Our machining customers fit a pull stud to every size 40 steep-taper tool holder, so that the spindle's gripper can draw the holder in and hold it.
We need a pull stud to DIN 69872 form A, with coolant passing through it, to stock as a wear part.

1. Volume: 20,000 a year.
2. Holder (DIN 69871): the stud seats on the holder's end face. Behind that face are a 17 H7 counterbore, at least 7 mm deep and chamfered to 18 mm at its mouth, and an M16 x 2 right-hand thread. The hole is at least 32 mm deep in all.
3. Gripper, measured from the holder's end face: head 19 f7, neck 14 mm from 12 mm upwards, flange 23 mm. The pulling face lies 15 degrees from square, rising outwards, and meets the head's rim at 20 ±0.1 mm. The head ends at 26 ±0.1 mm, where the drawbar pushes to free the taper.
4. Strength: a pull of 15 kN, with a factor of at least 2.5 against yield. If the stud breaks, a spinning tool leaves the spindle.
5. Fitting: a 19 mm open torque spanner, set to 50 N m. More would swell the holder's taper. The stud must take this without lasting twist, and its seat must stay clamped under the full pull.
6. Coolant: emulsion at up to 80 bar. At 25 l/min the stud may lose no more than 2 bar.
7. Leakage: no coolant may creep along the thread and reach the taper. Whatever seals it must be renewable in a tool room.
8. Life: at least one year at 100 tool changes a day, without dents where the gripper works.
9. Speed: 12,000 rpm, with no balancing of single studs.
10. Storage: six months on a shelf without rust.

# The design

**What is fixed and what is open**

The gripper and the holder settle most of the outline: head, neck, flange, pulling face, pilot diameter and thread. I am left with the shank between pilot and thread, the bore, the seal, the spanner's grip, the steel and its treatment.

Three loads matter. The drawbar pulls with 15 kN. Coolant at 80 bar behind the stud can add 8 N/mm² x π/4 (17² - 7²) = 1.5 kN. Tightening to 50 N m stretches and twists the shank before the machine has pulled at all.

**A bore between pressure loss and wall**

The bore is 7 mm, straight through. At 25 l/min the coolant runs at 417 cm³/s / 0.385 cm² = 10.8 m/s. That is 0.58 bar of dynamic pressure, and with entry, friction and exit at about 1.7 times this, the loss is near 1 bar. A 5 mm bore would run at 21 m/s and lose about 4 bar, which fails.

A 9 mm bore would flow more easily, but it leaves a 2 mm wall at the 13 mm waist of the shank. Two hardened skins of up to 0.8 mm would then leave 0.4 mm of tough core. With 7 mm the wall is 3 mm and at least 1.4 mm stays tough.

**A waist that takes the stretch**

I could run the thread right up to the pilot. Its last root would then sit at a shoulder, and the threading tool would have nowhere to run out. Instead there is an undercut 13 mm across, below the thread's root of about 13.5 mm, with R1.2 blends at both ends. It is the weakest section:

- Undercut: π/4 (13² - 7²) = 94 mm², so 15 kN gives 159 N/mm².
- Neck: π/4 (14² - 7²) = 115 mm², so 130 N/mm². A 1 mm radius joins it to the pulling face.

The thread ends 14 mm from the tip, and about 11 mm of that is at full diameter. The tip lies 28 mm below the seat, inside the 32 mm hole, so the flange is the only stop.

**What 50 N m does**

With thread and seat friction of 0.14, the preload is 50,000 / (0.32 + 1.19 + 1.43) = 17 kN. With friction of 0.10 it is 23 kN. Pull and coolant thrust can take 16.5 kN off the seat, so I specify an assembly paste of 0.10 friction for thread and seat. At 23 kN the undercut carries 242 N/mm² of tension and about 68 N/mm² of shear, together 269 N/mm². I take 600 N/mm² as the core's yield, to be confirmed on hardened samples. Even if the whole pull were added to the preload, the sum would be about 420 N/mm².

**Spanner flats that leave a seat**

The spanner needs a grip on the 23 mm flange. A hexagon 18.9 mm across would leave only about 40 mm² of seating face, and 23 kN on that is over 560 N/mm². Two flats, 18.9 mm apart, leave 97 mm² and at most about 240 N/mm². They also lie opposite each other, which keeps the stud balanced.

The flats pass 0.97 mm clear of the pilot and run out into the 45 degree cone above the 3.5 mm rim. The spanner has 0.1 mm of play.

The corner between pilot and seat has a relief, so that the grinding wheel's corner runs free while it finishes both faces. The relief goes 0.3 mm into the pilot but only a few hundredths into the face, at 3 degrees, and runs out at 18.5 mm diameter. Sinking it 0.1 mm at that angle would carry it to about 20 mm and break the seat open at the flats. As it is, a closed ring remains, 0.2 mm wide at its narrowest.

**Keeping coolant off the taper**

I compare three seals:

- A rubber washer under the flange. The joint loses its hard stop, and the height of the pulling face then depends on how far the rubber closes.
- Sealant on the thread. It changes the friction, so 50 N m no longer sets a known preload, and it must be cleaned out at each renewal.
- An O-ring in the pilot, squeezed radially. The flange still seats metal to metal.

The O-ring wins. It is a bought 14 x 1.5 ring in NBR, which suits emulsion. The groove is 2 mm wide with a 14.6 mm root, so the ring is stretched 4% and stays put. In the 17 mm counterbore it is squeezed about 18% and fills 71% of the groove. On the stud it measures about 17.5 mm across, so the 18 mm chamfer gathers it in. The groove's edges are broken by 0.1 mm, so they don't cut it.

**Hard where it is gripped, tough where it is threaded**

The gripper's fingers close on the pulling face 100 times a day. Over the whole ring, 15 kN gives about 184 N/mm², and more where the fingers leave gaps. That calls for a skin near 58 HRC. A through-hardening steel at that hardness would have a brittle thread; tempered until the thread is tough, it would dent at the head.

So the steel is 16MnCr5, carburised 0.5 to 0.8 mm deep. Stop-off paste covers the thread and the neighbouring half of the undercut. The edge of the hard skin then falls on plain cylinder, away from any notch.

The head's lead-in is 2 mm long, leans 30 degrees from the axis and is rounded R2, so the head finds its way between the fingers.

**From bar to ground stud**

At 20,000 a year I turn the stud from 24 mm bar. That uses at least 190 g of steel for a stud of about 70 g. A headed or forged blank would save some of it, but the bore, undercut, groove, pilot and thread would still need turning.

1. Turn and drill from the tip end, cut the thread, part off, then turn the head. Both mouths of the bore get 60 degree seats, 8.2 mm across.
2. Mill the flats, which are open at both ends.
3. Tumble off the burrs while the steel is soft.
4. Carburise, quench and temper.
5. Blast and blacken. The coat is about a micron thick, so the thread needs no allowance.
6. Grind pilot, seat, neck, pulling face, head rim and end face between centres, taking about 0.1 mm a side. The two bore seats carry the stud, so all these faces share one axis.

The neck is ground only down to 10.7 mm above the seat. A turned collar of 14.3 mm remains below it, so the wheel never touches the cone.

**Putting it together**

Wash the stud and blow out the bore. Grease the ring, slide it over a thin sleeve that covers the thread, and roll it into its groove without twist. Oil and pack, with a slip that names the paste and the 50 N m.

In the tool room the clean thread and seat are coated with the paste of 0.10 friction. The stud is screwed in by hand until the flange seats, then tightened to 50 N m.

**Check against the brief**

1. Volume: not shown yet. Every step suits batches, but 20,000 a year is about 385 a week, and the turning and grinding times for that have to be worked out.
2. Holder: met. M16 x 2, pilot drawn at 16.97 mm and 6 mm long, tip at 28 mm.
3. Gripper: met as drawn. Head 18.97 mm, neck 14 mm from 10.7 mm up, flange 23 mm, pulling face at 20 mm, end at 26 mm. Grinding must hold the ±0.1 mm.
4. Strength: met for the pull itself, on the assumed yield. With coolant thrust, 16.5 kN / 94 mm² = 175 N/mm², a factor of 3.4 before preload. With preload it holds as a factor on load: at 2.5 x 16.5 = 41 kN the seat has lifted, and the undercut carries about 450 N/mm², twist included. As a factor on working stress it is missed: tightening alone leaves 600 / 269 = 2.2. The buyer must say which is meant; the second needs a steel with a stronger core. Fatigue is to be tested; the ring groove has a root radius of only 0.2 mm and lies in the load path.
5. Fitting: 50 N m without lasting twist is met on the same assumed yield, at 269 N/mm². The clamped seat is to be tested: with the paste, 23 kN of preload stands against 16.5 kN. At 0.14 friction it would be only 17 kN, and friction above that would use up the margin, so the seat could lift. Threads must be clean and the spanner calibrated. The higher preload also swells the taper more, so both preload and swell must be measured in a holder before release.
6. Coolant: met, about 1 bar lost at 25 l/min, where 2 bar is allowed.
7. Leakage: the ring can be renewed by hand; tightness at 80 bar is to be tested.
8. Life: to be tested.
9. Speed: the shape is balanced by its symmetry; running at 12,000 rpm is to be tested.
10. Storage: to be tested. The ground faces have no black coat and rely on oil alone.

One more weak spot is the 0.2 mm of seat at the flats. A holder whose mouth is chamfered beyond 18.9 mm would open the ring there. The O-ring still seals, but the seat pressure rises. The 18 mm chamfer in the brief stays clear of the ring.

design.py (build123d, millimetres) builds the pieces and their assembly, and ends with product, the parts list, where each made piece names the folder of its shop programs. Its other words: bodies: what moves as one, the first standing still; order: each copy with the way it comes from, and how far; stands: false if it is held, hung or bolted down; mounted: what a wall, door or bench holds; part_of: the larger machine; yearly: how many are made in a year; spec: the ratings, loads, sizes and flows of such a product.

FILE: design.py
"""Pull stud DIN 69872 form A for SK40 tool holders, with coolant bore and O-ring."""

from math import radians, tan

from build123d import *


# The stud's axis is z: the seating face is z = 0, and the head points to +z.
LENGTH = 54
F7 = 0.03  # clearance of the f7 fits
EDGE_BREAK = 0.3
STOCK = 0.1  # a side, on the faces that are ground

# Head and neck: DIN 69872 size 40, for the spindle's gripper
HEAD_D = 19 - F7
HEAD_END = 26
LEAD_LENGTH, LEAD_ANGLE, LEAD_R = 2, 30, 2
PULL_Z, PULL_ANGLE = 20, 15  # pulling face, its height taken at the rim
NECK_D = 14
NECK_R = 1  # radius under the head

# Flange, cone, and the collar at which the ground neck ends
FLANGE_D, FLANGE_LENGTH = 23, 3.5
ACROSS_FLATS = 18.9  # with play in a 19 mm spanner
CONE_ANGLE, CONE_R = 45, 0.5
COLLAR_D, COLLAR_END = 14.3, 10.7

# Pilot: 17 f7, for the 17 H7 counterbore of a DIN 69871 SK40 holder
PILOT_D, PILOT_LENGTH = 17 - F7, 6

# Relief for the grinding wheel's corner, sunk into both pilot and seating face
RELIEF_WIDTH, RELIEF_DEPTH, RELIEF_R = 0.9, 0.3, 0.4
SEAT_D = 18.5  # where it runs out, and the ground seat begins
RELIEF_ANGLE = 3  # of that run-out: the copy tool's lead, in place of the 8 degrees of DIN 509 F

# O-ring 14 x 1.5: stretched 4%, squeezed 18% in the counterbore, and filling 71% of its groove
RING_CORD, RING_Z = 1.5, -3
GROOVE_WIDTH = 2
GROOVE_D, GROOVE_R, GROOVE_BREAK = 14.6, 0.2, 0.1

# Thread: ISO 261 M16 x 2, with an undercut below its root
THREAD_D, PITCH, THREAD_LENGTH = 16, 2, 14
THREAD_CHAMFER_ANGLE = 30
TIP_D = 12.6
UNDERCUT_D = 13
UNDERCUT_R = 1.2

BORE_D = 7  # straight through
MOUTH_D, CENTRE_ANGLE = 8.2, 60  # both mouths are seats for the grinder's centres, DIN 332


def run(big_d, small_d, angle):
    """The length of a cone between two diameters, whose side leans by angle from the axis."""
    return (big_d - small_d) / 2 / tan(radians(angle))


TIP_Z = HEAD_END - LENGTH
THREAD_START = TIP_Z + run(THREAD_D, TIP_D, THREAD_CHAMFER_ANGLE)
THREAD_END = TIP_Z + THREAD_LENGTH
UNDERCUT_START = THREAD_END + run(THREAD_D, UNDERCUT_D, THREAD_CHAMFER_ANGLE)
CONE_END = FLANGE_LENGTH + run(FLANGE_D, COLLAR_D, CONE_ANGLE)
NECK_END = PULL_Z - run(HEAD_D, NECK_D, 90 - PULL_ANGLE)
RIM_END = HEAD_END - LEAD_LENGTH
TURNED_END = HEAD_END + STOCK
END_D = HEAD_D - 2 * (TURNED_END - RIM_END) * tan(radians(LEAD_ANGLE))
RELIEF_D = PILOT_D - 2 * RELIEF_DEPTH
RELIEF_START = RELIEF_DEPTH - RELIEF_WIDTH
RELIEF_END = run(SEAT_D, RELIEF_D, 90 - RELIEF_ANGLE)


def circles(part, *places):
    """The round edges at the given (diameter, z) places."""
    edges = part.edges().filter_by(GeomType.CIRCLE)
    return [e for e in edges for d, z in places if abs(2 * e.radius - d) + abs(e.arc_center.Z - z) < 0.001]


def make_stud():
    outline = [
        (0, TIP_Z), (TIP_D, TIP_Z), (THREAD_D, THREAD_START), (THREAD_D, THREAD_END),  # thread
        (UNDERCUT_D, UNDERCUT_START), (UNDERCUT_D, -PILOT_LENGTH),  # undercut
        (PILOT_D, -PILOT_LENGTH), (PILOT_D, -RELIEF_WIDTH),  # pilot
        (RELIEF_D, RELIEF_START), (RELIEF_D, RELIEF_END), (SEAT_D, 0),  # relief
        (FLANGE_D, 0), (FLANGE_D, FLANGE_LENGTH),  # flange
        (COLLAR_D, CONE_END), (COLLAR_D, COLLAR_END),  # cone and collar
        (NECK_D, COLLAR_END), (NECK_D, NECK_END),  # neck
        (HEAD_D, PULL_Z), (HEAD_D, RIM_END), (END_D, TURNED_END), (0, TURNED_END),  # head
    ]
    groove_walls = (RING_Z - GROOVE_WIDTH / 2, RING_Z + GROOVE_WIDTH / 2)
    with BuildPart() as stud:
        with BuildSketch(Plane.XZ):
            Polygon(*[(d / 2, z) for d, z in outline], align=None)
        revolve(axis=Axis.Z)

        # Ring groove
        with BuildSketch(Plane.XY.offset(RING_Z)):
            Circle(FLANGE_D / 2)
            Circle(GROOVE_D / 2, mode=Mode.SUBTRACT)
        extrude(amount=GROOVE_WIDTH / 2, both=True, mode=Mode.SUBTRACT)
        fillet(circles(stud, *[(GROOVE_D, z) for z in groove_walls]), GROOVE_R)
        chamfer(circles(stud, *[(PILOT_D, z) for z in groove_walls]), GROOVE_BREAK)

        # Blends and broken edges
        fillet(circles(stud, (UNDERCUT_D, UNDERCUT_START), (UNDERCUT_D, -PILOT_LENGTH)), UNDERCUT_R)
        fillet(circles(stud, (RELIEF_D, RELIEF_START), (RELIEF_D, RELIEF_END)), RELIEF_R)
        fillet(circles(stud, (COLLAR_D, CONE_END)), CONE_R)
        fillet(circles(stud, (NECK_D, NECK_END)), NECK_R)
        fillet(circles(stud, (END_D, TURNED_END)), LEAD_R)
        fillet(circles(stud, (HEAD_D, PULL_Z)), EDGE_BREAK)
        chamfer(circles(stud, (PILOT_D, -PILOT_LENGTH), (FLANGE_D, 0)), EDGE_BREAK)

        # The ground end face cuts the lead-in's radius in a fine ring
        split(bisect_by=Plane.XY.offset(HEAD_END), keep=Keep.BOTTOM)

        # Coolant bore with its centre seats
        with Locations(Location((0, 0, HEAD_END)), Location((0, 0, TIP_Z), (180, 0, 0))):
            CounterSinkHole(BORE_D / 2, MOUTH_D / 2, counter_sink_angle=CENTRE_ANGLE)

        # Spanner flats
        with BuildSketch():
            with PolarLocations(ACROSS_FLATS / 2, 2):
                Rectangle(FLANGE_D, FLANGE_D, align=(Align.MIN, Align.CENTER))
        extrude(amount=CONE_END, mode=Mode.SUBTRACT)
    return stud.part


def make_o_ring():
    # Stretched onto the groove's root, where its cord is 0.03 thinner than drawn
    with BuildPart() as ring:
        Torus((GROOVE_D + RING_CORD) / 2, RING_CORD / 2)
    return ring.part


AXIS_HEIGHT = HEAD_D / 2

if __name__ == "__main__":
    assembly = Compound(children=[
        Location((0, 0, AXIS_HEIGHT), (0, 90, 0)) * make_stud(),  # Stud-1
        Location((RING_Z, 0, AXIS_HEIGHT), (0, 90, 0)) * make_o_ring(),  # O-ring-1
    ])

product = {
    "name": "Pull stud DIN 69872 form A, SK40",
    "yearly": 20000,
    "part_of": "SK40 tool holder",
    "stands": False,
    "mounted": ["Stud-1"],  # screwed into the tool holder and tightened to 50 N m
    "pieces": {
        "Stud": {
            "folder": "stud", "material": "case-hardening steel 16MnCr5",
            "finish": "blackened steel",  # pilot, seating face, neck and head are ground bright
            "threads": [{"male": True, "d": THREAD_D, "pitch": PITCH, "from": [0, 0, TIP_Z], "to": [0, 0, THREAD_END]}],
        },
        "O-ring": {"bought": "ORING 14x1.5", "material": "rubber NBR", "finish": "black rubber"},
    },
    "bodies": {"stud": ["Stud-1", "O-ring-1"]},
    # The ring is stretched over a sleeve on the thread and rolled into its groove
    "order": [{"put": ["Stud-1"]}, {"put": ["O-ring-1"], "from": [-1, 0, 0], "travel": 30}],
    "spec": {
        "size": [LENGTH, FLANGE_D, HEAD_D],
        "grams": 73,
        "mates": [["Stud-1", "SK40 pull stud"], ["Stud-1", "M16"]],
        "loads": [
            {"on": "Stud-1", "newtons": 15000, "way": [1, 0, 0], "at": [PULL_Z, 0, AXIS_HEIGHT]},  # the gripper pulls all round the head
            {"in": "Stud-1", "bar": 80},  # coolant
        ],
        "flows": [{"of": "coolant", "bar": 80, "bore": BORE_D,
                   "in": [HEAD_END - 1, 0, AXIS_HEIGHT], "out": [TIP_Z + 1, 0, AXIS_HEIGHT]}],
    },
}
